**Visit note: 100 W servo motor for a gantry axis**

The customer builds belt-driven gantry axes for a large maker of desktop CO2 laser cutters. That maker reopens terms with them every year. They therefore want a motor that needs no setting up on their line and swaps freely with a second supplier's, so the interfaces below are fixed.

They need a small AC servo motor with a keyed shaft, position feedback and sockets on the body. Volume is 50,000 a year.

**Performance**
- 220 V, 100 W; 0.32 N m rated and 0.95 N m peak; 3,000 rpm rated, 5,000 top
- Their drive gives 1 A continuous, 3.1 A peak
- Continuous duty on a 200 × 200 × 6 mm aluminium plate, air at 40 °C
- Belt pull 76 N, centred on the key; 39 N axial, either way
- Angle within one turn known at power-up, without a homing move
- IP54 with both plugs fitted

**Room**
- At most 75 mm behind the flange face
- From the shaft axis, at most 32 mm on the socket side and 24 mm on the other sides, without plugs
- At most 400 g

**Interfaces**
- Flange 40 mm square, pilot 30 h7 × 2.5, two M4 screws on one diagonal of a 46 mm circle
- Shaft 8 h6, 25 mm long, key 3 × 3 × 14, M3 end thread 6 mm deep
- Power plug: 11.1 × 14.4 mm mouth; four 2 × 0.5 mm blades at 3.25 mm pitch, earth making first; two brake contacts 6.5 mm apart, unused because this axis has no brake; two M2 screws 23.6 mm apart
- Encoder plug: 5 V; seven contacts at 2 mm pitch in rows of four and three; two M2 screws on a diagonal of 4.8 by 14.4 mm

---

## What the belt, the drive and the plate ask

Rated power is 0.32 N m × 314 rad/s = 100 W. At 1 A the winding must give at least 0.32 N m per ampere. At 5,000 rpm its back EMF must stay well under 220 V.

The belt pulls 16.5 mm in front of the flange. With bearing centres 5 and 47 mm behind it, the front one carries 76 × 63.5/42 = 115 N and the rear one 76 × 21.5/42 = 39 N.

The plate is the main way out for the heat, so every loss must reach the housing.

## Sharing out the length

From the flange back: front bearing at 2–8 mm, stator stack 13–37.5, connection board 42–42.8, rear bearing 44.5–49.5, encoder magnet hub 52.3–58.3, sensor board 60.3–61.3, back of the cover 68.

| Choice | Taken | Alternative | Why it loses |
|---|---|---|---|
| Stack length | 24.5 mm | 31.5 mm, filling the 75 mm | About 7.8 g per mm of length × 7 mm = 55 g, which takes 350 g past 400 g |
| Body | Flange and body in one casting, open behind | Tube with a separate front flange | Another sealed joint, and its fit lies between pilot and stator |
| Stator | One-piece ring, needle wound | Twelve separate teeth | Twelve joints in a 1.8 mm yoke, and a bore built from pieces round 0.3 mm of running clearance |
| Angle sensor | Magnet on the shaft end, sensor chip | Optical disc | The board may reach 115 °C; optical parts are commonly rated lower |
| Phase connection | Socket blades reach the winding's board | Three loose leads | They must be routed through the 1.7 mm between the board's rim and the rear shield |

A few millimetres more stack remain in reserve if the heat test disappoints.

## Torque from a 36 mm stator

The stator has twelve slots and the rotor ten surface magnets. Each tooth carries 80 turns of 0.23 mm wire, which fill 65% of the coil's section over the enamel. The design values are 0.33 N m per ampere hot and 21.5 V per 1,000 rpm between lines.

- Rated: 0.33 × 1 = 0.33 N m against 0.32.
- Peak: 0.33 × 3.1 = 1.02 N m against 0.95.
- Back EMF at 5,000 rpm: 5 × 21.5 = 108 V.

The magnets sit on a ten-sided core under a 0.1 mm glass wrap. At 5,000 rpm each pulls outward with 0.00177 kg × 524² × 0.0086 m = 4 N, which bond and wrap share.

## Getting the heat out

Copper loss is 1.5 × 1² × 16.7 Ω = 25 W cold, about 35 W hot. Current density is 1/0.0415 = 24 A/mm², which is high. Air round the coils would not carry that heat, so the stator is potted in filled epoxy against the housing. The epoxy also encloses every live part of the winding.

The stack is shrunk in 0.05 mm tight. From 20 to 105 °C the aluminium outgrows the steel by 9.8 × 10⁻⁶ × 36 × 85 = 0.03 mm, so 0.02 mm of grip remains at nominal size; the tolerances, still to be set, can use that up. A set screw locks the stack as well. Spread evenly, the hoop stress is at most 0.05/36 × 71,000 = 99 MPa, under A380's yield of about 160 MPa. At the front of the stack the two corner reliefs thin the wall to about 1.1 mm; the stress peaks there. It must be worked out before tooling, and tested; the reliefs may have to be shallower.

## Holding the shaft

A 698 bearing locates the shaft in front. Outward thrust runs from the shaft collar through the bearing to a housing shoulder. Inward thrust goes through the inner ring's tight fit to the bonded outer ring. A circlip backs up each of these two joints, with a little play. A 696 floats behind under a 20 N wave washer, so the housing can grow.

Bending peaks in the 7.7 mm grinding run-out at the rear edge of the front bearing: 39 N × 40 mm / 44.8 mm³ = 35 MPa. It reverses every turn, and a notch factor of 4 makes it 140 MPa; quenched and tempered 42CrMo4 endures about 400 MPa.

## Mains through a thin wall

The three phase blades continue as tails through a window in the housing and hook through plated holes in the connection board. The earth blade is one piece, screwed to bare housing metal by its own foot. It stands 0.5 mm higher than the phases, so it makes first. The brake pins end blind, over 0.8 mm of plastic.

## Angle and sealing

The magnet faces the board across 2.0 mm; the sensor isn't in the model yet, but one about 1 mm high leaves about 1 mm of air. A moulded spacer centres the board from a boss machined true to the rear bearing. A five-wire harness with a latched plug joins board and socket, with slack for lifting the cover.

The seals are a shaft lip seal, an O-ring on the shield's spigot and gaskets under cover and sockets, all of fluorocarbon rubber (FKM). Hard stops set each gasket's squeeze at 20%.

## Materials and processes

At 50,000 a year dies and moulds pay.

| Pieces | Material | Process, and what it asks |
|---|---|---|
| Housing, rear shield, encoder cover | Aluminium A380 | Die-cast, machined at the fits; draft and cored wells |
| Stator and rotor laminations | M270-35A, 0.35 mm | Progressive die; bonding varnish on the strip |
| Shaft | 42CrMo4 | Turned, milled, journals ground; run-outs for the wheel |
| Insulators | PPS-GF40 | Moulded; one flat parting face |
| Sockets; encoder spacer | PBT-GF30 V0; PBT-GF30 | Moulded; the sockets round pins and inserts |
| Socket blades and pins | Brass C260 | Stamped, gold-plated; the earth blade is also bent |
| Balance rings | Brass C260 | Stamped; drilled when the rotor is balanced |
| Encoder hub | Brass C360 | Turned |
| Boards | FR4 | Etched |
| Gaskets; encoder cap | FKM; NBR | Flat ones die-cut, the others moulded |

Bearings, seals, circlips, wave washer, key, magnets, screws, inserts, terminal pins, connectors, wire, film, glass tape, resin and labels are bought.

## Built from the open back

1. Wind the stator, drop it into the heated housing and lock it.
2. Screw down the earth blade, then press the power socket over it.
3. Fit the connection board over pins and hooks, solder and pot.
4. When all is cool, bond in the front bearing through the stator. Its 19 mm passes the 20 mm bore.
5. Enter the rotor from behind; fit circlip, seal and key at the front.
6. Add shield, hub, spacer, sensor board and cover, and stick on the hot-surface label.

The screws of shield, board and cover are unevenly placed, so each fits one way. Two screws open the encoder for service. A potted stator and a bonded bearing cannot be renewed, so the motor is replaced whole.

## Check against the brief

- **Torque, power, speed at 1 and 3.1 A:** to be tested. The winding's torque is only 3% over the target at 1 A and 8% at 3.1 A, and iron loss, seal drag and saturation take their share of that. At 3,000 rpm, 3 W of loss uses up the 0.01 N m to spare at 1 A. The losses must be worked out before release; 2 mm more stack would add 8% torque and 16 g. Voltage is ample at 5,000 rpm and 1 A: back EMF and hot resistance take 108 + 20 = 128 V of 220 V.
- **Continuous duty on the plate at 40 °C:** to be tested. The estimate is 105 °C at the frame, hot enough to burn a hand. The housing therefore carries a hot-surface label, and a second one lies in the box for the plate, which runs hot too. The manual must show where to stick it, and say to let both cool before anyone reaches in. A guard would have only 3 mm of room beside the encoder cap, and would hold back air. The hazard stays open: the customer must be asked whether the cutter's cover keeps hands off. The frame is also 5 °C above the 100 °C that common nitrile seals bear for long, so shaft seal, O-ring and gaskets are of FKM, which bears about 200 °C but costs more. Seal life is to be tested too. The encoder cap stays nitrile, as it comes off before the motor runs. There is no temperature sensor; the drive must model heat from current, which the customer has yet to confirm.
- **Belt and axial load:** met; 140 of 400 MPa in the shaft, and 115 N radial with 59 N axial on the front bearing, whose static rating is several hundred newtons. Bearing life is to be tested.
- **Angle at power-up:** not shown. The magnet allows it within one turn, but an absolute sensor must be chosen; its reading on a hot motor is to be tested.
- **IP54 with plugs:** to be tested. Two power socket threads break through the wall outside the gasket and rely on thread locker.
- **Length behind the flange:** met, 68 of 75 mm.
- **Reach from the axis:** met, 28.3 of 32 mm on the socket side. The encoder cap reaches 21 of 24 mm on one neighbouring side, 1 mm past the flange.
- **Mass:** about 350 g estimated; to be weighed.
- **Flange, shaft, key and end thread:** met as given. The M4 screws need a ball-end key held at an angle, because the corner reliefs grow shallower toward the back and the encoder socket stands behind one of them.
- **Plugs, earth first:** met; 0.5 mm lead.
- **No setting up at the customer:** to be tested with their drive; the encoder offset is to be stored at final test. Free swapping with the second supplier's motor is open too: the customer must give its pin order, encoder protocol and offset.
- **50,000 a year:** the tooling suits it, but cycle times of winding, potting and balancing must be worked out; not costed.

design.py (build123d, millimetres) builds the pieces and their assembly, and ends with product, the parts list, where each made piece names the folder of its shop programs. Its other words: bodies: what moves as one, the first standing still; joins: how the copies of a body hold; joints: a tree, each at 0 in the pose drawn; flexible: thin and springy; cables: drawn only; order: each copy with the way it comes from, and how far; show: about six seconds of the product at work; stands: false if it is held, hung or bolted down; mounted: what a wall, door or bench holds; part_of: the larger machine; in_place: wound, tied or threaded where it sits; carries: the load of its use; yearly: how many are made in a year; spec: the ratings, loads, sizes and flows of such a product; drives: what moves each axis; tools: tool points with their payload. Part 1 of 2:

FILE: design.py
"""AC servo motor, 40 mm frame, 100 W, 220 V, with keyed shaft, magnetic encoder and sockets on the body.

Stations (names ending in _Z) are measured backward from the flange face. Across the motor,
+y is the side that carries the sockets and +x the side of the encoder tower.
"""
import functools
import math

from build123d import *


# Frame
FRAME, CORNER_R = 40, 1.3
HOUSING_L, BODY_L = 47.5, 68
PILOT_D, PILOT_H = 30, 2.5  # pilot of the 40 mm servo flange, 30 h7
MOUNT_PCD, MOUNT_D = 46, 4.5  # two M4 screws on one diagonal, PCD 46
EAR_T, EAR_DRAFT = 4.6, 1
EAR_LEDGE, EAR_LEDGE_L, EAR_RAMP = 0.25, 1.1, 0.4  # ledge round the ear's root; the 7 mm head of an M4 screw passes it
RELIEF_WALL, RELIEF_ROOT, RELIEF_FLOOR, RELIEF_R = (10, 20), (13.3, 13.1), (20, 11.3), 4  # corner relief behind an ear
RELIEF_RISE, RISE_FROM_Z, RISE_TO_Z = (1.4, 3.1), 10.5, 37  # it grows shallower in an S-curve
LEAD_IN = 0.3
LABEL_SIDE, LABEL_T, LABEL_AT = 25, 0.1, (-5, 26)  # hot-surface label on the +x side, clear of the corner relief

# Ratings on a 200 x 200 x 6 aluminium plate at 40 C: 0.33 N m per ampere hot, 21.5 V per 1,000 rpm,
# 16.7 ohms between lines, 5,000 rpm at most; the frame then reaches 105 C at most, and the encoder's parts bear 125 C
VOLTS, WATTS, RPM, RATED_NM, PEAK_NM, RATED_AMPS, PEAK_AMPS = 220, 100, 3000, 0.32, 0.95, 1, 3.1
RADIAL_N, AXIAL_N = 76, 39

# Threads: pitch and tap drill
THREADS = {2: (0.4, 1.6), 2.5: (0.45, 2.05), 3: (0.5, 2.5)}

# Front bearing and seal
SEAL_D, SEAL_W = 15, 3  # lip seal 8 x 15 x 3
FRONT_D, FRONT_W, FRONT_RING_D, FRONT_Z = 19, 6, 11.5, 2  # bearing 698
FRONT_SEAT_D = FRONT_D + 0.02  # the outer ring is bonded, so the circlip's play is no end play
BORE_CLIP_D, BORE_CLIP_T = 20, 1  # DIN 472 ring and its groove
SHAFT_CLIP_D, SHAFT_CLIP_T = 7.6, 0.8  # DIN 471 ring and its groove
CLIP_PLAY = 0.1
NOSE_D, NOSE_Z, NOSE_CHAMFER, WELL_D, WELL_Z = 22.6, 9.7, 0.6, 34.4, 3.5  # bearing boss and the cored well round it
COIL_ROOM_D, COIL_ROOM_Z = 35, 10.3

# Stator: 12 slots, 80 turns of 0.23 mm wire on each tooth; the two coils of a pair are wound opposite ways.
# At 0.27 over its grade 2 enamel the wire takes 65% of the coil's section, as a needle winder lays it
SLOTS, SHEETS, SHEET_T = 12, 70, 0.35
STATOR_D, STATOR_BORE, STACK_Z, SHRINK_FIT = 36, 20, 13, 0.05
STACK_L = SHEETS * SHEET_T
STACK_MID_Z, STACK_END_Z = STACK_Z + STACK_L / 2, STACK_Z + STACK_L
TOOTH_W, TOOTH_FROM, TOOTH_TO, TIP_T, SLOT_GAP, SLOT_R = 2.8, 10.95, 15.65, 0.55, 1.4, 0.2
LOCK_ANGLE, LOCK_Z, LOCK_W, LOCK_DEPTH = 96, 30.7, 2.2, 0.5  # groove for the screw that clocks and locks the stack
TIP_GROOVES = (68, 123)  # like grooves clear the tips of a socket screw and of the earth screw
LINER_T, LINER_OUT, FLAP_LAP = 0.125, 2.5, 1.4
INSULATOR_D, REAR_INSULATOR_D, INSULATOR_BORE = 34, 34.6, 20.3
SADDLE_T, SADDLE_R, CHEEK_H, INSULATOR_WALL_H, INSULATOR_H = 0.8, 0.5, 2.6, 3.5, 4.5  # heights over the stack
COIL_SEAT = SADDLE_T + 2 * LINER_T
COIL_FROM, COIL_TO, NEEDLE_LANE, WIRE_D = 11.05, 15.45, 0.8, 0.27
TERMINAL_D, TERMINAL_KNURL_D, TERMINAL_L, TERMINAL_R, TERMINAL_GRIP = 0.6, 0.69, 4, 16.35, 1.6
RING_D, RING_BORE, RING_T = 34.6, 21, 0.8  # connection board
RING_HOLE, HOOK_HOLE = 0.8, 1.05
STATOR_TURN = 6  # sets the first pins of V and W beside their blades
PHASE_TEETH = {"U": 0, "V": 3, "W": 4}  # the tooth where each phase begins
RING_Z = STACK_END_Z + INSULATOR_H
RESIN_Z = 44.2  # level of the potting

# Rotor: 10 surface poles
POLES, CORE_AF, ROTOR_D, MAGNET_GAP, BOND_LINE, WRAP_T = 10, 15, 19.2, 0.3, 0.1, 0.1
SHAFT_D, SHAFT_OUT, TIP_CHAMFER = 8, 25, 0.5  # output end 8 h6
END_THREAD, END_THREAD_L = 3, 6
KEY_W, KEY_L, KEYWAY_L, KEYWAY_DEPTH, KEY_ANGLE = 3, 14, 15.5, 1.8, -20  # DIN 6885 section; the key has one round end
JOURNAL_FIT, KEY_FIT = 0.004, 0.02  # journals k5, keyway P9
COLLAR_D, CORE_SEAT_D, NECK_D, BOND_GAP = 10, 9, 7.2, 0.05
BALANCE_D, BALANCE_T = 18, 1.5  # a ring at each end of the core
TAB_W, TAB_R = 2, 3.75  # groove that drives the rotor sheets
REAR_BORE, REAR_D, REAR_W, REAR_RING_D, REAR_Z = 6, 15, 5, 8.9, 44.5  # bearing 696
STUB_D, HUB_Z, SHAFT_END_Z, FLAT_R = 5, 52.3, 55.5, 2.1
UNDERCUT_W, UNDERCUT = 1, 0.15  # run-outs for the grinding wheel

# Rear shield
SHIELD_T = 3.2
SHIELD_BACK_Z = HOUSING_L + SHIELD_T
SPIGOT_D, SPIGOT_BORE, SPIGOT_L = 35.97, 31.6, 3
ORING_ID, ORING_CORD, ORING_GROOVE_D, ORING_GROOVE_W = 34, 1, 34.4, 1.3
BOSS_D, BOSS_H, SHAFT_HOLE, SLIDE_FIT = 19, 1.1, 7, 0.01
WAVE_DS, WAVE_GAP, WAVE_FREE, WAVE_T = (11.8, 14.6), 0.8, 1.25, 0.2
REGISTER_D, REGISTER_BORE, REGISTER_H, REGISTER_ARC = 36, 33, 1.9, 112  # two arcs centre the cover
PAD_W = 4.2  # the cover lands on two pads, which set its gasket's squeeze
SHIELD_SCREWS = [(-16, 13), (16, -14)]  # unequal, so that the shield fits one way only
SHIELD_THREAD_L, CLEAR_M25, CLEAR_M2 = 5.6, 2.9, 2.3

# Encoder
HUB_D, HUB_L, SET_SCREW_Z, SENSE_D, SENSE_T = 11, 6, 53.9, 6, 2.5
BOARD_D, BOARD_T, BOARD_Z, BOARD_PCD, BOARD_HOLE = 30, 1, 60.3, 24.4, 2.2
BOARD_ANGLES = (0, 130, 240)  # unequal, so that spacer and board fit one way only
BOARD_SCREWS = [(BOARD_PCD / 2 * math.cos(math.radians(a)), BOARD_PCD / 2 * math.sin(math.radians(a))) for a in BOARD_ANGLES]
PEGS, PEG_D, PEG_H, PEG_HOLE, PEG_POST_D = [(0, 13.2), (0, -13.2)], 1.5, 0.9, 1.55, 2.6  # they centre the board
SPACER_D, SPACER_BORE, SPACER_FLOOR, SPACER_BOSS_D = 32.2, 28.8, 1.1, 4.8
SPACER_PLAY, CRUSH_R, CRUSH = 0.15, 1, 0.04  # six ribs centre the spacer on the shield's machined boss; the board's screws hold it
HEADER_AT, HEADER_SIZE, HEADER_PITCH = (2.6, 4), (11.35, 6.2, 2), 1.5  # Molex Pico-Lock, five ways
PLUG_W, PLUG_T, PLUG_IN, PLUG_OUT, PLUG_GRIP = 9, 1.4, 4, 1.5, 0.06

# Encoder cover
GASKET_T, GASKET_GAP = 1, 0.8
COVER_Z = SHIELD_BACK_Z + GASKET_GAP
COVER_L, COVER_DRAFT, COVER_EDGE_R = BODY_L - COVER_Z, 0.7, 0.9
COVER_WALL, COVER_BOSS_R, ROOM_DRAFT = 1.8, 3.7, 1.5
HEAD_POCKET_D, HEAD_POCKET_L, HEAD_BOSS_R = 5.2, 14, 3.9  # keeps the shield screws outside the gasket
COVER_SCREWS = [(-12, 17.4), (11, -17.4)]  # unequal, so that the cover fits one way only
NOTCH_W, NOTCH_DEPTH, NOTCH_EDGE_R = 6, 2.5, 0.6
SCALLOP_X, SCALLOP_END_Z, SCALLOP_Y = (-6, -5.3), 66.5, 19.6  # shallow flat round the tower
TOWER_X, TOWER_FROM_Z, TOWER_FOOT_Y, TOWER_TOP_Y, TOWER_R, TOWER_LEAN = (-0.7, 19.8), 56, 13, 21.7, 1.8, 0.2
TOWER_BLEND = [(-0.1, -0.8), (0.25, -0.15), (1, 0.25)]  # height over the flat, and how far in
RELIEF_BLEND = [(-0.9, -0.15), (-0.3, 0.1), (0.3, 0.7)]  # in the corner relief: distance behind the tower's front, and how far out

# Encoder socket and its cap
FEED_X, FEED_Z = 10.3, 61.6
FEED_PLATE, FEED_PLATE_T, FEED_SEAT = (10.8, 19), 2.6, 1
FEED_FIXING = (4.8, 14.4)  # its own two screws on one diagonal, two M2 inserts for the plug's screws on the other
FEED_SHROUD, FEED_MOUTH, FEED_H, FEED_FLOOR = (7.6, 9.6), (6, 8), 4.4, 1.3
FEED_OPENING, FEED_SKIRT, FEED_THREAD_L, FEED_BOSS = (6.4, 9), 1.9, 3.8, (4, 5.4)
FEED_GASKET_T, FEED_GASKET_GAP, FEED_FOOT_W, CAP_GRIP = 1, 0.8, 3.8, 0.25
FEED_Y = TOWER_TOP_Y + FEED_GASKET_GAP
FEED_PINS = [(1, y) for y in (-3, -1, 1, 3)] + [(-1, y) for y in (-2, 0, 2)]
CAP, CAP_R, CAP_FROM_Y, CAP_TOP_Y = (12.4, 21.4), 2, 23.9, 25.8
CAP_FOOT, CAP_SHOULDER, CAP_CROWN, CAP_SHOULDER_Y, CAP_CROWN_Y = (10.4, 14.2), (8.9, 11.1), (5.2, 7.4), 27.5, 28.3

# Power socket: its own x runs along the motor, its z stands out from the housing
POWER_X, POWER_Z = -4.5, 36.3
BASE, BASE_T, BASE_R, DECK_H = (18.4, 28), 2, 2.2, 3.6
DECK_SIDE, DECK_KNEE, DECK_TAB = 7.5, (5.2, 9.9), 1.9
POWER_SCREW_PITCH, INSERT_PITCH, INSERT_NECK_D = (14, 23.8), 23.6, 2.6
INSERT_D, INSERT_L, INSERT_NECK_L = 3, 2.6, 0.6  # the plug is screwed down on the inserts' necks
SHROUD, MOUTH, SHROUD_H, LEDGE_H, FLOOR_T = (12.8, 16.2), (11.1, 14.4), 5, 4.2, 1.3
TROUGH, TROUGH_X = (3.6, 13.6), 2.95
CELL, CELL_X, CELL_PITCH, CELL_FLOOR = (3.6, 4.25), -2.95, 6.6, 2
GUIDE_W, GUIDE_PITCH, CORING, CORING_PITCH, CORING_DEPTH = 0.7, 6.6, (0.65, 1.3), 2.75, 1.5
BLADE_W, BLADE_T, BLADE_H, EARTH_H, BLADE_PITCH, BLADE_X = 2, 0.5, 3.8, 4.3, 3.25, 3.1
BLADE_POINT, EARTH_POINT = 0.15, 0.5
BLADE_YS = [(1.5 - k) * BLADE_PITCH for k in range(4)]  # U, V, W, earth
BLADE_ROOT_W, BLADE_SLOT_W = 2.18, 2.1  # the blades are pressed into the floor from below
HEEL_H, NECK_W, HOOK_W, HOOK_Y, HOOK_OUT = 0.4, 0.8, 0.7, 13, 0.6  # a phase blade's tail hooks through the connection board
PIN_W, PIN_T, PIN_X, PIN_PITCH, PIN_H = 0.65, 0.4, -3.4, 6.5, 4.1
PIN_BED = 0.8  # plastic under the blind ends of the brake pins
PIN_ROOT_W, PIN_TAIL, ANCHOR_BED = 1.15, 2.6, 0.35  # lugs that anchor the pins in the plastic
GROOVE, GROOVE_W, GROOVE_DEPTH, SEAL_STRIP = (16.1, 19), 1.2, 0.8, (0.8, 1)  # socket gasket
WINDOW, WINDOW_AT, WINDOW_R, SKIRT_T, SKIRT_H = (7.1, 10.4), (4.05, BLADE_YS[1]), 1.6, 0.8, 1.7  # window for the three tails
EARTH_AT, EYE_D, EYE_HOLE, EARTH_BEND_R = (-1.5, -6), 4.8, 2.7, 0.5  # the earth blade's foot takes an M2.5 screw of its own
EARTH_POCKET, EARTH_POCKET_AT, EARTH_DEPTH = (9.9, 6.5), (0.85, -5.25), BLADE_T + EARTH_BEND_R  # left bare; its wall clocks the foot
POWER_THREAD_L = 3.7
LOCK_AT = (LOCK_Z - POWER_Z, (STATOR_D / 2 - LOCK_DEPTH) * math.cos(math.radians(LOCK_ANGLE)) - POWER_X)


# Shared shapes

def polar(r, angle):
    return r * math.cos(math.radians(angle)), r * math.sin(math.radians(angle))


def turned(points):
    """A half section of (radius, z) points, to be revolved about z."""
    with BuildSketch(Plane.XZ) as section:
        Polygon(*points, align=None)
    return section.sketch


def rounded(size, radius, z=0, at=(0, 0)):
    with BuildSketch(Plane.XY.offset(z)) as face:
        with Locations(at):
            RectangleRounded(*size, radius)
    return face.sketch


def grown(size, by):
    return size[0] + 2 * by, size[1] + 2 * by


def drill_depth(d, thread_l):
    return thread_l + 2 * THREADS[d][0]


def tapped(d, thread_l):
    """A blind tapped hole, from z = 0 downward."""
    r, depth = THREADS[d][1] / 2, drill_depth(d, thread_l)
    with BuildPart() as hole:
        revolve(turned([(0, 0), (d / 2, 0), (d / 2, -thread_l), (r, -thread_l), (r, -depth), (0, -depth - r * math.tan(math.radians(20)))]), Axis.Z)
    return hole.part


def relief_section(z, rise, out=0):
    """Section of the corner relief; rise runs from 0 behind the ear to 1 at the back, and out moves it toward the corner."""
    wall, root, floor = Vector(RELIEF_WALL), Vector(RELIEF_ROOT), Vector(RELIEF_FLOOR)
    with BuildSketch(Plane.XY.offset(z)) as section:
        with Locations(Vector(RELIEF_RISE) * rise + Vector(out, out)):
            Polygon(root, root + (floor - root) * 1.5, (FRAME, FRAME), root + (wall - root) * 1.5, align=None)
        fillet(section.vertices().sort_by_distance((0, 0, 0))[0], RELIEF_R)
    return section.sketch


@functools.cache
def rear_outline():
    """The square with two relieved corners that shield, gasket and cover share."""
    relief = relief_section(0, 1)
    with BuildSketch() as outline:
        RectangleRounded(FRAME, FRAME, CORNER_R)
        with PolarLocations(0, 2):
            add(relief, mode=Mode.SUBTRACT)
    return outline.sketch


def gasket_outline():
    outline = rear_outline()
    with BuildSketch() as edge:
        add(outline)
        offset(amount=-0.15, kind=Kind.INTERSECTION)
    return edge.sketch


def room_outline(boss_r, inset=0):
    """The inside of the cover, round the bosses of its own screws and of the shield's."""
    outline = rear_outline()
    with BuildSketch() as room:
        add(outline)
        offset(amount=-COVER_WALL - inset, kind=Kind.INTERSECTION)
        with Locations(*COVER_SCREWS):
            Circle(boss_r, mode=Mode.SUBTRACT)
        with Locations(*SHIELD_SCREWS):
            Circle(HEAD_BOSS_R + inset, mode=Mode.SUBTRACT)
        add(room.faces().sort_by(SortBy.AREA)[-1], mode=Mode.REPLACE)  # the corners behind the bosses stay solid
        offset(amount=-1, kind=Kind.INTERSECTION)
        offset(amount=1)
    return room.sketch


def pads(spots, width):
    """Round-ended tongues that run from these screws outward along y."""
    with BuildSketch() as tongues:
        for x, y in spots:
            SlotCenterPoint((x, y * 1.3), (x, y), width)
    return tongues.sketch


SOCKET_FACE = Plane((POWER_X, FRAME / 2, POWER_Z), x_dir=(0, 0, 1), z_dir=(0, 1, 0))
TOWER_FACE = Plane((FEED_X, TOWER_TOP_Y, FEED_Z - COVER_Z), x_dir=(0, 0, 1), z_dir=(0, 1, 0))
POWER_SCREWS = [(i * POWER_SCREW_PITCH[0] / 2, j * POWER_SCREW_PITCH[1] / 2) for i in (-1, 1) for j in (-1, 1)]
POWER_INSERTS = [(0, j * INSERT_PITCH / 2) for j in (1, -1)]
FEED_SCREWS = [(-j * FEED_FIXING[0] / 2, j * FEED_FIXING[1] / 2) for j in (-1, 1)]
FEED_INSERTS = [(-x, y) for x, y in FEED_SCREWS]
MOUNT_HOLES = [polar(MOUNT_PCD / 2, a) for a in (45, 225)]


# Castings

@functools.cache
def corner_relief():
    """What is missing from a corner behind its ear."""
    steps, ledge_z = [k / 8 for k in range(9)], EAR_T + EAR_LEDGE_L
    ear_back = Plane((*MOUNT_HOLES[0], EAR_T), z_dir=Vector(0, 0, 1).rotate(Axis((0, 0, 0), (-1, 1, 0)), EAR_DRAFT))
    with BuildPart() as relief:
        loft([relief_section(z, 0, out) for z, out in ((0, EAR_LEDGE), (ledge_z, EAR_LEDGE), (ledge_z + EAR_RAMP, 0), (RISE_FROM_Z, 0))], ruled=True)
        split(bisect_by=ear_back)
        loft([relief_section(RISE_FROM_Z + t * (RISE_TO_Z - RISE_FROM_Z), t * t * (3 - 2 * t)) for t in steps])
        extrude(relief_section(RISE_TO_Z, 1), FRAME / 2, dir=(0, 0, 1))
    return relief.part


def housing_body(stock=0):
    """The outside of the housing, with stock on its two end faces."""
    relief = corner_relief()
    with BuildPart() as body:
        extrude(rounded((FRAME, FRAME), CORNER_R, -stock), HOUSING_L + 2 * stock)
        with PolarLocations(0, 2):
            add(relief, mode=Mode.SUBTRACT)
    return body.part


def housing_well():
    """Radius and z of the cored well round the bearing boss, from the inside outward."""
    return [(NOSE_D / 2 - NOSE_CHAMFER, NOSE_Z), (NOSE_D / 2, NOSE_Z - NOSE_CHAMFER), (NOSE_D / 2 + 0.4, WELL_Z + 0.8), (NOSE_D / 2 + 1.2, WELL_Z),
            (WELL_D / 2 - 1.1, WELL_Z), (WELL_D / 2 - 0.3, WELL_Z + 0.8), (WELL_D / 2, COIL_ROOM_Z)]


def make_housing():
    body, seat_r, groove_z, c = housing_body(), FRONT_SEAT_D / 2, FRONT_Z + FRONT_W, LEAD_IN
    socket_hole, shield_hole = tapped(2, POWER_THREAD_L), tapped(2.5, SHIELD_THREAD_L)
    with BuildPart() as housing:
        add(body)
        revolve(turned([(0, 0), (0, -PILOT_H), (PILOT_D / 2 - c, -PILOT_H), (PILOT_D / 2, c - PILOT_H), (PILOT_D / 2, 0)]), Axis.Z)
        # Seal seat, bearing seat with its circlip groove, well and stator seat
        revolve(turned([
            (0, -PILOT_H), (SEAL_D / 2 + c, -PILOT_H), (SEAL_D / 2, c - PILOT_H), (SEAL_D / 2, FRONT_Z), (seat_r, FRONT_Z),
            (seat_r, groove_z), (BORE_CLIP_D / 2, groove_z), (BORE_CLIP_D / 2, groove_z + BORE_CLIP_T + CLIP_PLAY),
            (seat_r, groove_z + BORE_CLIP_T + CLIP_PLAY), (seat_r, NOSE_Z - c), (seat_r + c, NOSE_Z), *housing_well(),
            (COIL_ROOM_D / 2, COIL_ROOM_Z), (COIL_ROOM_D / 2, STACK_Z), (STATOR_D / 2, STACK_Z), (STATOR_D / 2, HOUSING_L - 2 * c),
            (STATOR_D / 2 + c, HOUSING_L), (0, HOUSING_L)]), Axis.Z, mode=Mode.SUBTRACT)
        with BuildSketch():
            with Locations(*MOUNT_HOLES):
                Circle(MOUNT_D / 2)
        extrude(amount=EAR_T + 1, mode=Mode.SUBTRACT)
        # Window for the phase blades, pocket for the earth blade's foot, and the threads that run through the wall
        extrude(SOCKET_FACE * rounded(WINDOW, WINDOW_R, at=WINDOW_AT), -FRAME / 5, mode=Mode.SUBTRACT)
        extrude(SOCKET_FACE * rounded(EARTH_POCKET, WINDOW_R, at=EARTH_POCKET_AT), -EARTH_DEPTH, mode=Mode.SUBTRACT)
        with BuildSketch(SOCKET_FACE):
            with Locations(LOCK_AT, *[p for p in POWER_SCREWS if p[1] > 0]):
                Circle(2 / 2)
            with Locations(EARTH_AT):
                Circle(2.5 / 2)
        extrude(amount=-FRAME / 5, mode=Mode.SUBTRACT)
        with Locations(SOCKET_FACE), Locations(*[p for p in POWER_SCREWS if p[1] < 0]):
            add(socket_hole, mode=Mode.SUBTRACT)
        # Threads for the shield, and room for the tips of the cover screws
        with Locations(*[(x, y, HOUSING_L) for x, y in SHIELD_SCREWS]):
            add(shield_hole, mode=Mode.SUBTRACT)
        with Locations(*[(x, y, HOUSING_L) for x, y in COVER_SCREWS]):
            Cylinder(1.5, 2, mode=Mode.SUBTRACT)
    return housing.part


def shield_body():
    """The cast plate with its back; z = 0 is the face on the housing."""
    outline, top = rear_outline(), SHIELD_T + REGISTER_H
    register = turned([(REGISTER_BORE / 2, SHIELD_T + 0.3), (REGISTER_BORE / 2 - 0.3, SHIELD_T), (REGISTER_D / 2, SHIELD_T), (REGISTER_D / 2 - 0.05, top - LEAD_IN),
                       (REGISTER_D / 2 - 0.05 - LEAD_IN, top), (REGISTER_BORE / 2 + 0.15, top)])
    lands = pads(COVER_SCREWS, PAD_W) & gasket_outline()
    with BuildPart() as body:
        extrude(outline, SHIELD_T, taper=1)
        # Register and pads for the cover, and boss for the encoder spacer, machined true to the bearing
        for middle in (45, 225):
            revolve(register.rotate(Axis.Z, middle - REGISTER_ARC / 2), Axis.Z, REGISTER_ARC)
        extrude(Plane.XY.offset(SHIELD_T) * lands, GASKET_GAP)
        with Locations((0, 0, SHIELD_T)):
            Cylinder(BOSS_D / 2, BOSS_H, align=(Align.CENTER, Align.CENTER, Align.MIN))
    return body.part


def shield_well(end):
    """Radius and z of the cored well between bearing boss and spigot, from the inside outward"""
    lean = math.tan(math.radians(4))
    return [(BOSS_D / 2 + 0.2 + lean * end, end), (BOSS_D / 2 + 0.2 - lean * 0.5, -0.5), (BOSS_D / 2 + 0.7, 0),
            (SPIGOT_BORE / 2 - 0.5, 0), (SPIGOT_BORE / 2 + lean * 0.5, -0.5), (SPIGOT_BORE / 2 - lean * end, end)]


def make_rear_shield():
    body, c, seat_r = shield_body(), LEAD_IN, (REAR_D + SLIDE_FIT) / 2
    floor, groove = REAR_Z + REAR_W + WAVE_GAP - HOUSING_L, (ORING_GROOVE_W - SPIGOT_L) / 2
    with BuildPart() as shield:
        add(body)
        # Spigot with its O-ring groove, bearing boss and bearing pocket
        revolve(turned([(0, 0), (0, -SPIGOT_L), (SPIGOT_D / 2 - c, -SPIGOT_L), (SPIGOT_D / 2, c - SPIGOT_L),
                        (SPIGOT_D / 2, groove - ORING_GROOVE_W), (ORING_GROOVE_D / 2, groove - ORING_GROOVE_W), (ORING_GROOVE_D / 2, groove),
                        (SPIGOT_D / 2, groove), (SPIGOT_D / 2, 0)]), Axis.Z)
        revolve(turned(shield_well(-SPIGOT_L)), Axis.Z, mode=Mode.SUBTRACT)
        revolve(turned([(0, -SPIGOT_L), (seat_r + c, -SPIGOT_L), (seat_r, c - SPIGOT_L), (seat_r, floor), (SHAFT_HOLE / 2, floor),
                        (SHAFT_HOLE / 2, SHIELD_T + BOSS_H), (0, SHIELD_T + BOSS_H)]), Axis.Z, mode=Mode.SUBTRACT)
        for spots, d in ((SHIELD_SCREWS, CLEAR_M25), (COVER_SCREWS, 2.5), (BOARD_SCREWS, 2)):
            with Locations(*spots):
                Hole(d / 2)
    return shield.part


@functools.cache
def cover_body():
    """The outside of the cover; z = 0 is the face on the gasket."""
    outline, back = rear_outline(), COVER_L

    def tower_section(y, lean):
        front, (x0, x1) = TOWER_FROM_Z - COVER_Z + lean, TOWER_X
        with BuildSketch(Plane.ZX.offset(y)) as section:
            with Locations(((front + back) / 2, (x0 + x1) / 2)):
                RectangleRounded(back - front, x1 - x0 - 2 * lean, TOWER_R - lean)
        return section.sketch

    with BuildPart() as blend:  # round the tower's foot
        loft([tower_section(SCALLOP_Y + rise, lean) for rise, lean in TOWER_BLEND], ruled=True)
        with Locations((RELIEF_WALL[0] + 2.7, 0, SCALLOP_END_Z - COVER_Z)):
            Box(FRAME, 2 * FRAME, FRAME, align=(Align.MAX, Align.CENTER, Align.MAX), mode=Mode.INTERSECT)
    with BuildPart() as root:  # and where the tower stands in the corner relief
        with Locations((RELIEF_WALL[0], TOWER_FOOT_Y, TOWER_FROM_Z - COVER_Z + RELIEF_BLEND[0][0])):
            Box(TOWER_X[1] - TOWER_R - RELIEF_WALL[0], SCALLOP_Y - TOWER_FOOT_Y, RELIEF_BLEND[-1][0] - RELIEF_BLEND[0][0], align=Align.MIN)
        loft([relief_section(TOWER_FROM_Z - COVER_Z + z, 1, out) for z, out in RELIEF_BLEND], ruled=True, mode=Mode.SUBTRACT)
    with BuildPart() as notches:
        with BuildSketch(Plane.XY.offset(back - NOTCH_DEPTH)):
            for x, y in COVER_SCREWS:
                SlotCenterPoint((x, y * 1.2), (x, y), NOTCH_W)
        extrude(amount=NOTCH_DEPTH, taper=-2)
        with Locations((0, 0, back)):
            Box(2 * FRAME, 2 * FRAME, 1, align=(Align.CENTER, Align.CENTER, Align.MIN))
        fillet([e for e in notches.edges().filter_by_position(Axis.Z, back - 0.01, back + 0.01) if e.length < FRAME], NOTCH_EDGE_R)
    with BuildPart() as body:
        extrude(outline, back, taper=COVER_DRAFT)
        fillet(body.edges().group_by(Axis.Z)[-1], COVER_EDGE_R)
        with BuildSketch(Plane.ZX.offset(SCALLOP_Y)) as scallop:
            Polygon((-1, SCALLOP_X[0]), (SCALLOP_END_Z - COVER_Z, SCALLOP_X[1]), (SCALLOP_END_Z - COVER_Z, FRAME / 2), (-1, FRAME / 2), align=None)
            fillet(scallop.vertices().group_by(Axis.X)[-1].sort_by(Axis.Y)[0], TOWER_R)
        extrude(amount=1, mode=Mode.SUBTRACT)
        loft([tower_section(TOWER_FOOT_Y, 0), tower_section(TOWER_TOP_Y, TOWER_LEAN)])
        add([blend.part, root.part])
        add(notches.part, mode=Mode.SUBTRACT)
    return body.part


@functools.cache
def cover_room():
    """The hollow of the cover, stepped in under the screw notches"""
    step = COVER_L - NOTCH_DEPTH - COVER_WALL
    lower, upper = room_outline(COVER_BOSS_R), room_outline(NOTCH_W / 2 + COVER_WALL, 0.5)
    with BuildPart() as room:
        extrude(lower, step, taper=ROOM_DRAFT)
        extrude(Plane.XY.offset(step) * upper, NOTCH_DEPTH, taper=2 * ROOM_DRAFT)
        fillet(room.edges().group_by(Axis.Z)[-1], 0.6)
        # A boss on the back wall keeps the encoder socket's inner thread blind
        with BuildSketch(TOWER_FACE):
            x, y = FEED_SCREWS[0]
            SlotCenterPoint((x + COVER_L / 4, y), (x, y), FEED_BOSS[0])
        extrude(amount=-FEED_BOSS[1], mode=Mode.SUBTRACT)
    return room.part


def tower_opening():
    """The way from the encoder socket into the cover"""
    with BuildPart() as opening:
        extrude(TOWER_FACE * rounded(FEED_OPENING, 1.2), TOWER_FOOT_Y - TOWER_TOP_Y, taper=2)
    return opening.part


def head_pockets(stock=0):
    """Blind pockets over the heads of the shield screws"""
    lean = math.tan(math.radians(2))
    with BuildPart() as pockets:
        with Locations(*[(x, y, -stock) for x, y in SHIELD_SCREWS]):
            Cone(HEAD_POCKET_D / 2 + lean * stock, HEAD_POCKET_D / 2 - lean * HEAD_POCKET_L, HEAD_POCKET_L + stock, align=(Align.CENTER, Align.CENTER, Align.MIN))
    return pockets.part


def make_encoder_cover():
    body, room, opening, pockets, hole = cover_body(), cover_room(), tower_opening(), head_pockets(), tapped(2, FEED_THREAD_L)
    with BuildPart() as cover:
        add(body)
        add([room, opening, pockets], mode=Mode.SUBTRACT)
        with Locations(*COVER_SCREWS):
            Hole(CLEAR_M25 / 2)
        with Locations(TOWER_FACE), Locations(*FEED_SCREWS):  # threads for the encoder socket
            add(hole, mode=Mode.SUBTRACT)
    return cover.part


def make_cover_gasket():
    outline, room, notches = gasket_outline(), room_outline(COVER_BOSS_R), pads(COVER_SCREWS, PAD_W + 0.3)
    with BuildPart() as gasket:
        with BuildSketch():
            add(outline)
            add([room, notches], mode=Mode.SUBTRACT)
            with Locations(*SHIELD_SCREWS):
                Circle(HEAD_POCKET_D / 2 - 0.1, mode=Mode.SUBTRACT)
        extrude(amount=GASKET_T)
    return gasket.part


# Stator

def slot_side():
    """One flank of a slot that lies along +x: mouth, tooth tip, tooth, and the middle of the slot's bottom."""
    half, mouth = 180 / SLOTS, math.sqrt((STATOR_BORE / 2) ** 2 - (SLOT_GAP / 2) ** 2)
    tooth = [Vector(r, -TOOTH_W / 2).rotate(Axis.Z, half) for r in (TOOTH_FROM, TOOTH_TO)]
    return [(mouth - 1, SLOT_GAP / 2), (mouth + TIP_T, SLOT_GAP / 2), *[(p.X, p.Y) for p in tooth], (TOOTH_TO / math.cos(math.radians(half)), 0)]


def slot_outline():
    side = slot_side()
    return side + [(x, -y) for x, y in side[-2::-1]]


def slotted_ring(outer, bore):
    with BuildSketch() as slot:
        Polygon(*slot_outline()[::-1], align=None)
        fillet([v for v in slot.vertices() if v.X > STATOR_BORE / 2 and v.Y], SLOT_R)
    with BuildSketch() as ring:
        Circle(outer / 2)
        Circle(bore / 2, mode=Mode.SUBTRACT)
        with PolarLocations(0, SLOTS, 180 / SLOTS):
            add(slot.sketch, mode=Mode.SUBTRACT)
    return ring.sketch


def stack_grooves():
    """They lie under the power socket, each behind a tooth."""
    with BuildSketch() as grooves:
        for angle in (LOCK_ANGLE, *TIP_GROOVES):
            with PolarLocations(STATOR_D / 2 - LOCK_DEPTH + 0.6, 1, angle - STATOR_TURN):
                RectangleRounded(1.2, LOCK_W, 0.1)
    return grooves.sketch


def make_stator_lamination():
    with BuildPart() as sheet:
        extrude(slotted_ring(STATOR_D + SHRINK_FIT, STATOR_BORE), SHEET_T)
        extrude(stack_grooves(), SHEET_T, mode=Mode.SUBTRACT)
    return sheet.part


def liner_path():
    """The middle of the film, half its thickness inside the slot's walls."""
    wall = [Vector(p) for p in slot_outline()[1:-1]]
    inward = [(b - a).normalized().rotate(Axis.Z, -90) for a, b in zip(wall, wall[1:])]
    return [p + (m + n) * (LINER_T / 2 / (1 + m.dot(n))) for p, m, n in zip(wall, inward[:1] + inward, inward + inward[-1:])]


def liner_flap(side, lift):
    """Section of the flap that is folded from a tooth's flank over its saddle; lift lays it on its neighbour."""
    y, z = side * (TOOTH_W + LINER_T) / 2, STACK_L / 2 + SADDLE_T + lift + LINER_T / 2
    with BuildSketch(Plane.YZ.offset(COIL_FROM + SLOT_R)) as flap:
        with BuildLine():
            FilletPolyline((-side * FLAP_LAP / 2, -z), (y, -z), (y, z), (-side * FLAP_LAP / 2, z), radius=SADDLE_R + LINER_T / 2)
        trace(line_width=LINER_T)
    return flap.sketch


@functools.cache
def make_slot_liner():
    """The film stands 2.5 out of the stack. Beside the teeth it is slit and folded over the saddles, so no seam lies under the wire; z = 0 is its middle."""
    flanks = [(Rot(0, 0, -side * 180 / SLOTS), liner_flap(side, lift)) for side, lift in ((1, 0), (-1, LINER_T))]
    with BuildPart() as liner:
        with BuildSketch():
            with BuildLine():
                FilletPolyline(*liner_path(), radius=1.5 * SLOT_R)
            trace(line_width=LINER_T)
        extrude(amount=STACK_L / 2 + LINER_OUT, both=True)
        for tooth, flap in flanks:
            with Locations(tooth), Locations(*[((COIL_FROM + COIL_TO) / 2, 0, end * (STACK_L + LINER_OUT) / 2) for end in (-1, 1)]):
                Box(COIL_TO - COIL_FROM, TOOTH_W + 1, LINER_OUT, mode=Mode.SUBTRACT)
            extrude(tooth * flap, COIL_TO - COIL_FROM - 2 * SLOT_R, dir=Vector(1, 0, 0).rotate(Axis.Z, tooth.orientation.Z))
    return liner.part


@functools.cache
def insulator(outer):
    """A rounded saddle on each tooth, between an outer wall and a cheek that both stand higher than the coil."""
    teeth = slotted_ring(outer, INSULATOR_BORE)
    with BuildPart() as former:
        with BuildSketch():
            Circle(outer / 2)
        extrude(amount=INSULATOR_WALL_H, taper=0.6)
        with BuildSketch():
            RegularPolygon(TOOTH_TO, SLOTS, major_radius=False, rotation=180 / SLOTS)
        extrude(amount=INSULATOR_WALL_H, taper=-0.6, mode=Mode.SUBTRACT)
        with BuildSketch():  # cheeks
            add(teeth)
            RegularPolygon(TOOTH_FROM, SLOTS, major_radius=False, rotation=180 / SLOTS, mode=Mode.INTERSECT)
        extrude(amount=CHEEK_H)
        for k in range(SLOTS):
            with BuildSketch(Plane.YZ.rotated((0, 0, k * 360 / SLOTS)).offset(TOOTH_FROM)) as saddle:
                Rectangle(TOOTH_W, SADDLE_T, align=(Align.CENTER, Align.MIN))
                fillet(saddle.vertices().group_by(Axis.Y)[-1], SADDLE_R)
            extrude(amount=TOOTH_TO - TOOTH_FROM + 0.2)
    return former.part


def make_front_insulator():
    return insulator(INSULATOR_D)


@functools.cache
def make_rear_insulator():
    """As the front one, with seats for the terminal pins, and rests that hold the connection board 1.2 over the coils."""
    former = insulator(REAR_INSULATOR_D)
    with BuildPart() as rear:
        add(former)
        with BuildSketch(Plane.XY.offset(INSULATOR_WALL_H)):
            with PolarLocations(REAR_INSULATOR_D / 2 - 0.55, SLOTS // 2, 180 / SLOTS):
                Rectangle(0.9, 1.6)
        extrude(amount=INSULATOR_H - INSULATOR_WALL_H)
        with Locations((0, 0, INSULATOR_WALL_H)), PolarLocations(TERMINAL_R, SLOTS):
            Hole(TERMINAL_D / 2, TERMINAL_GRIP)
    return rear.part


def coil_build(r):
    """Thickness of the winding at radius r: it fills the slot but for the needle's lane."""
    half = math.radians(180 / SLOTS)
    return r * math.tan(half) - NEEDLE_LANE / 2 / math.cos(half) - TOOTH_W / 2 - LINER_T


COIL_CORE, COIL_CORE_R = (TOOTH_W + 2 * LINER_T, STACK_L + 2 * COIL_SEAT), SADDLE_R + LINER_T


def wound_tooth():
    """The outside of a coil."""
    with BuildPart() as outside:
        loft([Plane.YZ * rounded(grown(COIL_CORE, coil_build(r)), coil_build(r) + COIL_CORE_R, r) for r in (COIL_FROM, COIL_TO)])
    return outside.part


def make_coil():
    outside = wound_tooth()
    with BuildPart() as coil:
        add(outside)
        extrude(Plane.YZ * rounded(COIL_CORE, COIL_CORE_R), STATOR_D / 2, mode=Mode.SUBTRACT)
    return coil.part


def make_terminal_pin():
    with BuildPart() as pin:
        Cylinder(TERMINAL_D / 2, TERMINAL_L, align=(Align.CENTER, Align.CENTER, Align.MIN))
        chamfer(pin.edges().filter_by(GeomType.CIRCLE), 0.15)
        with Locations((0, 0, TERMINAL_GRIP / 2)):  # the knurl, drawn plain
            Cylinder(TERMINAL_KNURL_D / 2, TERMINAL_GRIP - 0.4)
    return pin.part


def hook_hole(phase):
    """Where that phase's blade hooks through the connection board."""
    hole = Vector(POWER_X + BLADE_YS["UVW".index(phase)], HOOK_Y).rotate(Axis.Z, -STATOR_TURN)
    return hole.X, hole.Y


def make_connection_board():
    with BuildPart() as board:
        with BuildSketch():
            Circle(RING_D / 2)
            Circle(RING_BORE / 2, mode=Mode.SUBTRACT)
            with PolarLocations(TERMINAL_R, SLOTS):
                Circle(RING_HOLE / 2, mode=Mode.SUBTRACT)
            with Locations(*map(hook_hole, PHASE_TEETH)):
                Circle(HOOK_HOLE / 2, mode=Mode.SUBTRACT)
        extrude(amount=RING_T)
    return board.part


def make_stator_potting():
    """Epoxy, poured under vacuum round a mandrel in the bore. It fills the slots, their mouths, the front well and the window,
    so every live part lies in solid insulation, and it leads the coils' heat to the housing."""
    stator, face = Rot(0, 0, STATOR_TURN), SOCKET_FACE.location
    teeth = [stator * Rot(0, 0, k * 360 / SLOTS) for k in range(SLOTS)]
    stack, cells = stator * Pos(0, 0, STACK_Z) * slotted_ring(STATOR_D + SHRINK_FIT, STATOR_BORE - 1), skirt_cells()
    winding, liner, pin, contact = wound_tooth(), make_slot_liner(), make_terminal_pin(), make_phase_blade()
    buried = [[tooth * Pos(0, 0, STACK_MID_Z) * winding for tooth in teeth],
              [stator * FRONT_INSULATOR_SEAT * make_front_insulator(), stator * Pos(0, 0, STACK_END_Z) * make_rear_insulator()],
              [tooth * LINER_SEAT * liner for tooth in teeth], [stator * Pos(0, 0, RING_Z) * make_connection_board()],
              [tooth * TERMINAL_SEAT * pin for tooth in teeth], [face * seat * contact for seat in BLADE_SEATS]]
    with BuildPart() as resin:
        revolve(turned([(STATOR_BORE / 2, NOSE_Z), *housing_well(), (COIL_ROOM_D / 2, COIL_ROOM_Z), (COIL_ROOM_D / 2, STACK_Z),
                        (STATOR_D / 2, STACK_Z), (STATOR_D / 2, RESIN_Z), (STATOR_BORE / 2, RESIN_Z)]), Axis.Z)
        extrude(SOCKET_FACE * cells, -SKIRT_H)
        extrude(SOCKET_FACE * rounded(WINDOW, WINDOW_R, -SKIRT_H, WINDOW_AT), SKIRT_H - FRAME / 5)
        extrude(stack, STACK_L, dir=(0, 0, 1), mode=Mode.SUBTRACT)
        for parts in buried:
            add(parts, mode=Mode.SUBTRACT)
        add(resin.solids().sort_by(SortBy.VOLUME)[-1], mode=Mode.REPLACE)
    return resin.part


LINER_SEAT = Rot(0, 0, 180 / SLOTS) * Pos(0, 0, STACK_MID_Z)
FRONT_INSULATOR_SEAT = Pos(0, 0, STACK_Z) * Rot(180, 0, 0)
TERMINAL_SEAT = Pos(TERMINAL_R, 0, STACK_END_Z + INSULATOR_WALL_H - TERMINAL_GRIP)


# Rotor

KEY_END_Z = KEYWAY_L - KEY_W / 2 - SHAFT_OUT  # centre of the round end
KEY_Z = KEYWAY_L - KEY_L / 2 - SHAFT_OUT
CLIP_GROOVE_Z = FRONT_Z - 0.05 - SHAFT_CLIP_T - CLIP_PLAY
COLLAR_Z, CORE_Z, CORE_END_Z = FRONT_Z + FRONT_W, STACK_Z - BALANCE_T, STACK_END_Z + BALANCE_T + 0.5
CENTRE_D = (3.4, 2)  # centres at the output end and at the encoder end


def make_shaft():
    r, c, u, end_hole = SHAFT_D / 2, LEAD_IN, UNDERCUT, tapped(END_THREAD, END_THREAD_L + 1)
    front, rear = (SHAFT_D + JOURNAL_FIT) / 2, (REAR_BORE + JOURNAL_FIT) / 2
    with BuildPart() as shaft:
        revolve(turned([
            (0, -SHAFT_OUT), (r - TIP_CHAMFER, -SHAFT_OUT), (r, TIP_CHAMFER - SHAFT_OUT),
            # Circlip groove, journals, core seat and encoder stub
            (r, CLIP_GROOVE_Z), (SHAFT_CLIP_D / 2, CLIP_GROOVE_Z), (SHAFT_CLIP_D / 2, CLIP_GROOVE_Z + SHAFT_CLIP_T + CLIP_PLAY),
            (front, CLIP_GROOVE_Z + SHAFT_CLIP_T + CLIP_PLAY), (front, COLLAR_Z - UNDERCUT_W), (r - u, COLLAR_Z - UNDERCUT_W), (r - u, COLLAR_Z),
            (COLLAR_D / 2, COLLAR_Z), (COLLAR_D / 2, CORE_Z), (CORE_SEAT_D / 2, CORE_Z), (CORE_SEAT_D / 2, CORE_END_Z - c),
            (CORE_SEAT_D / 2 - c, CORE_END_Z), (NECK_D / 2, CORE_END_Z), (NECK_D / 2, REAR_Z), (REAR_BORE / 2 - u, REAR_Z),
            (REAR_BORE / 2 - u, REAR_Z + UNDERCUT_W), (rear, REAR_Z + UNDERCUT_W), (rear, HUB_Z - 0.2), (REAR_BORE / 2 - 0.2, HUB_Z),
            (STUB_D / 2, HUB_Z), (STUB_D / 2, SHAFT_END_Z - c), (STUB_D / 2 - c, SHAFT_END_Z),
            (CENTRE_D[1] / 2, SHAFT_END_Z), (0, SHAFT_END_Z - CENTRE_D[1] / 2 / math.tan(math.radians(30)))]), Axis.Z)
        with Locations(Location((0, 0, -SHAFT_OUT), (180, 0, 0))):  # end thread with its centre
            add(end_hole, mode=Mode.SUBTRACT)
        revolve(turned([(0, -SHAFT_OUT), (CENTRE_D[0] / 2, -SHAFT_OUT), (0, CENTRE_D[0] / 2 / math.tan(math.radians(30)) - SHAFT_OUT)]), Axis.Z, mode=Mode.SUBTRACT)
        with BuildSketch(Plane.YZ.offset(r - KEYWAY_DEPTH)):
            SlotCenterPoint((0, -SHAFT_OUT), (0, KEY_END_Z), KEY_W - KEY_FIT)
        extrude(amount=KEY_W, mode=Mode.SUBTRACT)
        with BuildSketch(Plane.YZ.offset(TAB_R)):  # drive groove for the rotor sheets
            SlotCenterPoint((0, (STACK_Z + CORE_END_Z) / 2), (0, CORE_END_Z), TAB_W)
        extrude(amount=TAB_W, mode=Mode.SUBTRACT)
        with Locations((FLAT_R, 0, SET_SCREW_Z - 1.2)):  # flat for the hub's set screw
            Box(1, STUB_D, HUB_L, align=(Align.MIN, Align.CENTER, Align.MIN), mode=Mode.SUBTRACT)
    return shaft.part


def make_key():
    with BuildPart() as key:
        with BuildSketch(Plane.YZ):
            SlotOverall(KEY_L, KEY_W, rotation=90)
            Rectangle(KEY_W, KEY_L / 2, align=(Align.CENTER, Align.MAX))
        extrude(amount=KEY_W)
        chamfer(key.edges().group_by(Axis.X)[0] + key.edges().group_by(Axis.X)[-1], 0.16)
    return key.part


def core_outline():
    with BuildSketch() as outline:
        RegularPolygon(CORE_AF / 2, POLES, major_radius=False, rotation=180 / POLES)
        fillet(outline.vertices(), 0.5)
    return outline.sketch


def make_rotor_lamination():
    outline = core_outline()
    with BuildPart() as sheet:
        with BuildSketch():
            add(outline)
            Circle((CORE_SEAT_D + BOND_GAP) / 2, mode=Mode.SUBTRACT)
            with Locations((TAB_R + 1.1, 0)):
                RectangleRounded(2, TAB_W - BOND_GAP, 0.2)
        extrude(amount=SHEET_T)
    return sheet.part


def make_balance_ring():
    """The finished rotor is balanced to G2.5 in two planes by dimples drilled in these rings; one of 2.5 x 1 at radius 7 takes 0.3 g mm"""
    with BuildPart() as ring:
        Cylinder(BALANCE_D / 2, BALANCE_T, align=(Align.CENTER, Align.CENTER, Align.MIN))
        Hole((CORE_SEAT_D + BOND_GAP) / 2)
    return ring.part


def pole_wedge():
    """One pole's share of the rotor above the bond line, less the gap to its neighbours."""
    half = math.radians(180 / POLES)
    flank = [(x, x * math.tan(half) - MAGNET_GAP / 2 / math.cos(half)) for x in (ROTOR_D, CORE_AF / 2 + BOND_LINE)]
    with BuildSketch() as wedge:
        Polygon(*flank, *[(x, -y) for x, y in flank[::-1]], align=None)
    return wedge.sketch


def make_rotor_magnet():
    wedge = pole_wedge()
    with BuildPart() as magnet:
        with BuildSketch():
            add(wedge)
            Circle(ROTOR_D / 2, mode=Mode.INTERSECT)
        extrude(amount=STACK_L)
    return magnet.part


def make_magnet_bond():
    """The epoxy under the magnets and between them."""
    core, wedge = core_outline(), pole_wedge()
    with BuildPart() as bond:
        with BuildSketch():
            Circle(ROTOR_D / 2)
            add(core, mode=Mode.SUBTRACT)
            with PolarLocations(0, POLES):
                add(wedge, mode=Mode.SUBTRACT)
        extrude(amount=STACK_L)
    return bond.part


def make_magnet_wrap():
    with BuildPart() as wrap:
        with BuildSketch():
            Circle(ROTOR_D / 2 + WRAP_T)
            Circle(ROTOR_D / 2, mode=Mode.SUBTRACT)
        extrude(amount=STACK_L)
    return wrap.part

# Encoder

def make_encoder_hub():
    r, pocket, bore, c = HUB_D / 2, (SENSE_D + BOND_GAP) / 2, STUB_D / 2 + 0.01, LEAD_IN
    with BuildPart() as hub:
        revolve(turned([(bore + 0.15, 0), (r - c, 0), (r, c), (r, HUB_L - c), (r - c, HUB_L), (pocket + c, HUB_L), (pocket, HUB_L - c),
                        (pocket, HUB_L - SENSE_T), (bore, HUB_L - SENSE_T), (bore, 0.15)]), Axis.Z)
        with Locations(Plane.YZ.offset(r)), Locations((0, SET_SCREW_Z - HUB_Z)):
            Cylinder(1, r, align=(Align.CENTER, Align.CENTER, Align.MAX), mode=Mode.SUBTRACT)
    return hub.part


def make_encoder_magnet():
    with BuildPart() as magnet:
        Cylinder(SENSE_D / 2, SENSE_T, align=(Align.CENTER, Align.CENTER, Align.MIN))
        chamfer(magnet.edges().filter_by(GeomType.CIRCLE), 0.15)
    return magnet.part


def make_encoder_spacer():
    h, bore = BOARD_Z - SHIELD_BACK_Z, (BOSS_D + SPACER_PLAY) / 2
    lean = h * math.tan(math.radians(1))
    with BuildPart() as spacer:
        revolve(turned([(bore + LEAD_IN, 0), (SPACER_D / 2, 0), (SPACER_D / 2 - lean, h), (SPACER_BORE / 2 + lean, h),
                        (SPACER_BORE / 2, SPACER_FLOOR), (bore, SPACER_FLOOR), (bore, LEAD_IN)]), Axis.Z)
        with Locations((0, 0, LEAD_IN)), PolarLocations(BOSS_D / 2 - CRUSH + CRUSH_R, 6, 30):
            Cylinder(CRUSH_R, SPACER_FLOOR - LEAD_IN, align=(Align.CENTER, Align.CENTER, Align.MIN))
        with BuildSketch():
            for x, y in BOARD_SCREWS:
                SlotCenterPoint((x * 1.04, y * 1.04), (x, y), SPACER_BOSS_D)
            for x, y in PEGS:
                SlotCenterPoint((x * 1.04, y * 1.04), (x, y), PEG_POST_D)
        extrude(amount=h, taper=1)
        with Locations(*[(x, y, h) for x, y in PEGS]):
            Cylinder(PEG_D / 2, PEG_H, align=(Align.CENTER, Align.CENTER, Align.MIN))
        chamfer(spacer.edges().group_by(Axis.Z)[-1], LEAD_IN)
        with Locations(*BOARD_SCREWS):
            Cone(CLEAR_M2 / 2 + lean / 1.5, CLEAR_M2 / 2, h, align=(Align.CENTER, Align.CENTER, Align.MIN), mode=Mode.SUBTRACT)
    return spacer.part


def make_encoder_board():
    with BuildPart() as board:
        Cylinder(BOARD_D / 2, BOARD_T, align=(Align.CENTER, Align.CENTER, Align.MIN))
        with Locations(*BOARD_SCREWS):
            Hole(BOARD_HOLE / 2)
        with Locations(*PEGS):
            Hole(PEG_HOLE / 2)
    return board.part


def make_board_header():
    w, d, h = HEADER_SIZE
    with BuildPart() as header:
        Box(w, d, h, align=(Align.CENTER, Align.CENTER, Align.MIN))
        with Locations((0, d / 2, h / 2)):
            Box(PLUG_W, 2 * PLUG_IN, PLUG_T, mode=Mode.SUBTRACT)
    return header.part


def make_harness_plug():
    w, d, h = HEADER_SIZE
    with BuildPart() as plug:
        with Locations((0, d / 2, h / 2)):
            Box(PLUG_W + PLUG_GRIP, PLUG_IN, PLUG_T, align=(Align.CENTER, Align.MAX, Align.CENTER))
            Box(w, PLUG_OUT, h - 0.2, align=(Align.CENTER, Align.MIN, Align.CENTER))
    return plug.part


# Sockets and contacts

def make_encoder_socket():
    """Seven-way socket under the cap, moulded round its pins and two inserts. The plug's screws draw its seal onto the shroud's rim;
    z = 0 is the face on the gasket"""
    plate, pins, seats = rounded(FEED_PLATE, 1.2), encoder_contacts(), pads(FEED_SCREWS, 4.3)
    feet, insert = plate - Rectangle(FRAME, FEED_PLATE[1] - 2 * FEED_FOOT_W), insert_body()
    with BuildPart() as socket:
        extrude(plate, FEED_PLATE_T)
        extrude(feet, -FEED_GASKET_GAP)  # they land on the tower and set the gasket's squeeze
        extrude(rounded(FEED_SHROUD, 1.4, FEED_PLATE_T), FEED_H - FEED_PLATE_T, taper=1)
        extrude(rounded(grown(FEED_OPENING, -0.1), 1.1), -FEED_SKIRT, taper=2)
        extrude(rounded(grown(FEED_OPENING, -0.9), 0.4), -FEED_SKIRT, mode=Mode.SUBTRACT)
        with BuildSketch(Plane.XY.offset(FEED_H)) as mouth:
            Rectangle(*FEED_MOUTH)
            chamfer(mouth.vertices().group_by(Axis.X)[0], 1.2)  # keys the plug
            fillet(mouth.vertices(), 0.6)
        extrude(amount=FEED_FLOOR - FEED_H, taper=1, mode=Mode.SUBTRACT)
        extrude(Plane.XY.offset(FEED_SEAT) * seats, FEED_PLATE_T - FEED_SEAT, mode=Mode.SUBTRACT)
        with Locations(*FEED_SCREWS, *FEED_INSERTS):
            Hole(CLEAR_M2 / 2)
        with Locations(*[(x, y, FEED_PLATE_T) for x, y in FEED_INSERTS]):
            add(insert, mode=Mode.SUBTRACT)
        add(pins, mode=Mode.SUBTRACT)
    return socket.part


def make_tower_gasket():
    with BuildPart() as gasket:
        with BuildSketch():
            RectangleRounded(FEED_PLATE[0], FEED_PLATE[1] - 2 * FEED_FOOT_W - 0.2, 1.2)
            RectangleRounded(*FEED_OPENING, 1.2, mode=Mode.SUBTRACT)
        extrude(amount=FEED_GASKET_T)
    return gasket.part


@functools.cache
def cap_room():
    """The hollow of the cap, which is stretched over the socket's plate and shroud"""
    plate_top = FEED_Y + FEED_PLATE_T - CAP_FROM_Y
    with BuildPart() as room:
        extrude(rounded(grown(FEED_PLATE, -CAP_GRIP), 1.2 - CAP_GRIP), plate_top)
        extrude(rounded(grown(FEED_SHROUD, -CAP_GRIP), 1.4 - CAP_GRIP, plate_top), FEED_H - FEED_PLATE_T + 0.05, taper=1)
    return room.part


def make_encoder_cap():
    """z = 0 is the rim."""
    top, shoulder, crown = (y - CAP_FROM_Y for y in (CAP_TOP_Y, CAP_SHOULDER_Y, CAP_CROWN_Y))
    room = cap_room()
    with BuildPart() as cap:
        extrude(rounded(CAP, CAP_R), top)
        fillet(cap.edges().group_by(Axis.Z)[-1], 0.5)
        loft([rounded(CAP_FOOT, CAP_R, top), rounded(CAP_SHOULDER, CAP_R, shoulder), rounded(CAP_CROWN, 1.2, crown)], ruled=True)
        for z, radius in ((top, 0.7), (shoulder, 0.5)):
            fillet([e for e in cap.edges().filter_by_position(Axis.Z, z - 0.01, z + 0.01)
                    if abs(e.center().X) < CAP_FOOT[0] / 2 + 0.1 and abs(e.center().Y) < CAP_FOOT[1] / 2 + 0.1], radius)
        add(room, mode=Mode.SUBTRACT)
    return cap.part


def gasket_band(width):
    with BuildSketch() as band:
        RectangleRounded(*grown(GROOVE, width / 2), 2 + width / 2)
        RectangleRounded(*grown(GROOVE, -width / 2), 2 - width / 2, mode=Mode.SUBTRACT)
    return band.sketch


def skirt_cells():
    """The inside of the skirt that pilots the power socket in its window: a cell for each phase blade"""
    with BuildSketch() as cells:
        with Locations(WINDOW_AT):
            RectangleRounded(*grown(WINDOW, -0.05 - SKIRT_T), WINDOW_R - SKIRT_T)
            with GridLocations(0, BLADE_PITCH, 1, 2):
                Rectangle(WINDOW[0], SKIRT_T, mode=Mode.SUBTRACT)
    return cells.sketch


def make_power_socket():
    """Moulded round two brake pins and two inserts, with slots for the four blades; z = 0 is the face on the housing."""
    corner = [(BASE[0] / 2, DECK_SIDE), DECK_KNEE, (DECK_TAB, BASE[1] / 2)]
    side, pins, insert, cells = corner + [(-x, y) for x, y in corner[::-1]], brake_contacts(), insert_body(), skirt_cells()
    with BuildPart() as socket:
        extrude(rounded(BASE, BASE_R), BASE_T)
        with BuildSketch(Plane.XY.offset(BASE_T)) as deck:
            Polygon(*side, *[(-x, -y) for x, y in side], align=None)
            fillet(deck.vertices(), 1)
        extrude(amount=DECK_H - BASE_T, taper=1)
        extrude(rounded(SHROUD, 1.6, DECK_H), SHROUD_H - DECK_H, taper=1)
        fillet(socket.edges().group_by(Axis.Z)[-1], 0.2)
        extrude(rounded(MOUTH, 0.9, SHROUD_H), LEDGE_H - SHROUD_H, taper=1, mode=Mode.SUBTRACT)
        extrude(rounded(TROUGH, 0.4, LEDGE_H, (TROUGH_X, 0)), FLOOR_T - LEDGE_H, taper=1, mode=Mode.SUBTRACT)  # trough for the blades
        with BuildSketch(Plane.XY.offset(LEDGE_H)):  # a cell for each brake pin
            with Locations((CELL_X, 0)), GridLocations(0, CELL_PITCH, 1, 2):
                RectangleRounded(*CELL, 0.2)
        extrude(amount=CELL_FLOOR - LEDGE_H, taper=1, mode=Mode.SUBTRACT)
        with BuildSketch(Plane.XY.offset(LEDGE_H)):  # slots for the plug's partitions, and the cored middle rib
            with Locations((CELL_X, 0)), GridLocations(0, GUIDE_PITCH, 1, 3):
                Rectangle(CELL[0], GUIDE_W)
            with GridLocations(0, CORING_PITCH, 1, 5):
                Rectangle(*CORING)
        extrude(amount=-CORING_DEPTH, mode=Mode.SUBTRACT)
        with Locations(*POWER_SCREWS, *POWER_INSERTS):
            Hole(CLEAR_M2 / 2)
        with Locations(*[(x, y, DECK_H) for x, y in POWER_INSERTS]):
            add(insert, mode=Mode.SUBTRACT)
        # Blade slots with their lead-ins, room over the lock screw and the earth screw, gasket groove and skirt
        with BuildSketch():
            with Locations(*[(BLADE_X, y) for y in BLADE_YS]):
                Rectangle(BLADE_SLOT_W, BLADE_T)
        extrude(amount=FLOOR_T, mode=Mode.SUBTRACT)
        with BuildSketch():
            with Locations(*[(BLADE_X, y) for y in BLADE_YS]):
                Rectangle(*grown((BLADE_SLOT_W, BLADE_T), LEAD_IN))
        extrude(amount=LEAD_IN, taper=45, mode=Mode.SUBTRACT)
        with Locations(LOCK_AT):
            Cylinder(1.3, 0.6, mode=Mode.SUBTRACT)
        with Locations(EARTH_AT):
            Cone(EYE_D / 2, 1.3, 1.1, align=(Align.CENTER, Align.CENTER, Align.MIN), mode=Mode.SUBTRACT)
        extrude(gasket_band(GROOVE_W), GROOVE_DEPTH, mode=Mode.SUBTRACT)
        extrude(rounded(grown(WINDOW, -0.05), WINDOW_R, at=WINDOW_AT) - cells, -SKIRT_H)
        add(pins, mode=Mode.SUBTRACT)
    return socket.part


def make_socket_gasket():
    with BuildPart() as gasket:
        extrude(gasket_band(SEAL_STRIP[0]), SEAL_STRIP[1])
    return gasket.part


def blade(height, point):
    """Outline of a flat contact above the socket's underside; its wider root bites into the floor."""
    w, root = BLADE_W / 2, BLADE_ROOT_W / 2
    side = [(root, 0), (root, FLOOR_T - 0.4), (w, FLOOR_T), (w, height - 2 * point), (w - point, height)]
    with BuildSketch() as outline:
        Polygon(*side, *[(-x, y) for x, y in side[::-1]], align=None)
    return outline.sketch


def make_phase_blade():
    """Its tail reaches in under the connection board and hooks through a plated hole, so the motor has no phase leads."""
    tip, root, back, depth = blade(BLADE_H, BLADE_POINT), BLADE_ROOT_W / 2, RING_Z - POWER_Z - BLADE_X, FRAME / 2 - HOOK_Y
    front, end = back - NECK_W, back + RING_T + HOOK_OUT
    with BuildPart() as contact:
        with BuildSketch() as outline:
            Polygon((-root, 0), (-root, -HEEL_H), (0, -HEEL_H), (front, -SKIRT_H - HEEL_H), (front, -depth - HOOK_W / 2), (end, -depth - HOOK_W / 2),
                    (end, HOOK_W / 2 - depth), (back, HOOK_W / 2 - depth), (back, 0), align=None)
            fillet([v for v in outline.vertices() if v.Y < 0 and abs(v.X - back) > 0.01], BLADE_T / 2)
            add(tip)
        extrude(amount=BLADE_T)
    return contact.part


EARTH_BEND_Y = -BLADE_T / 2 - EARTH_BEND_R
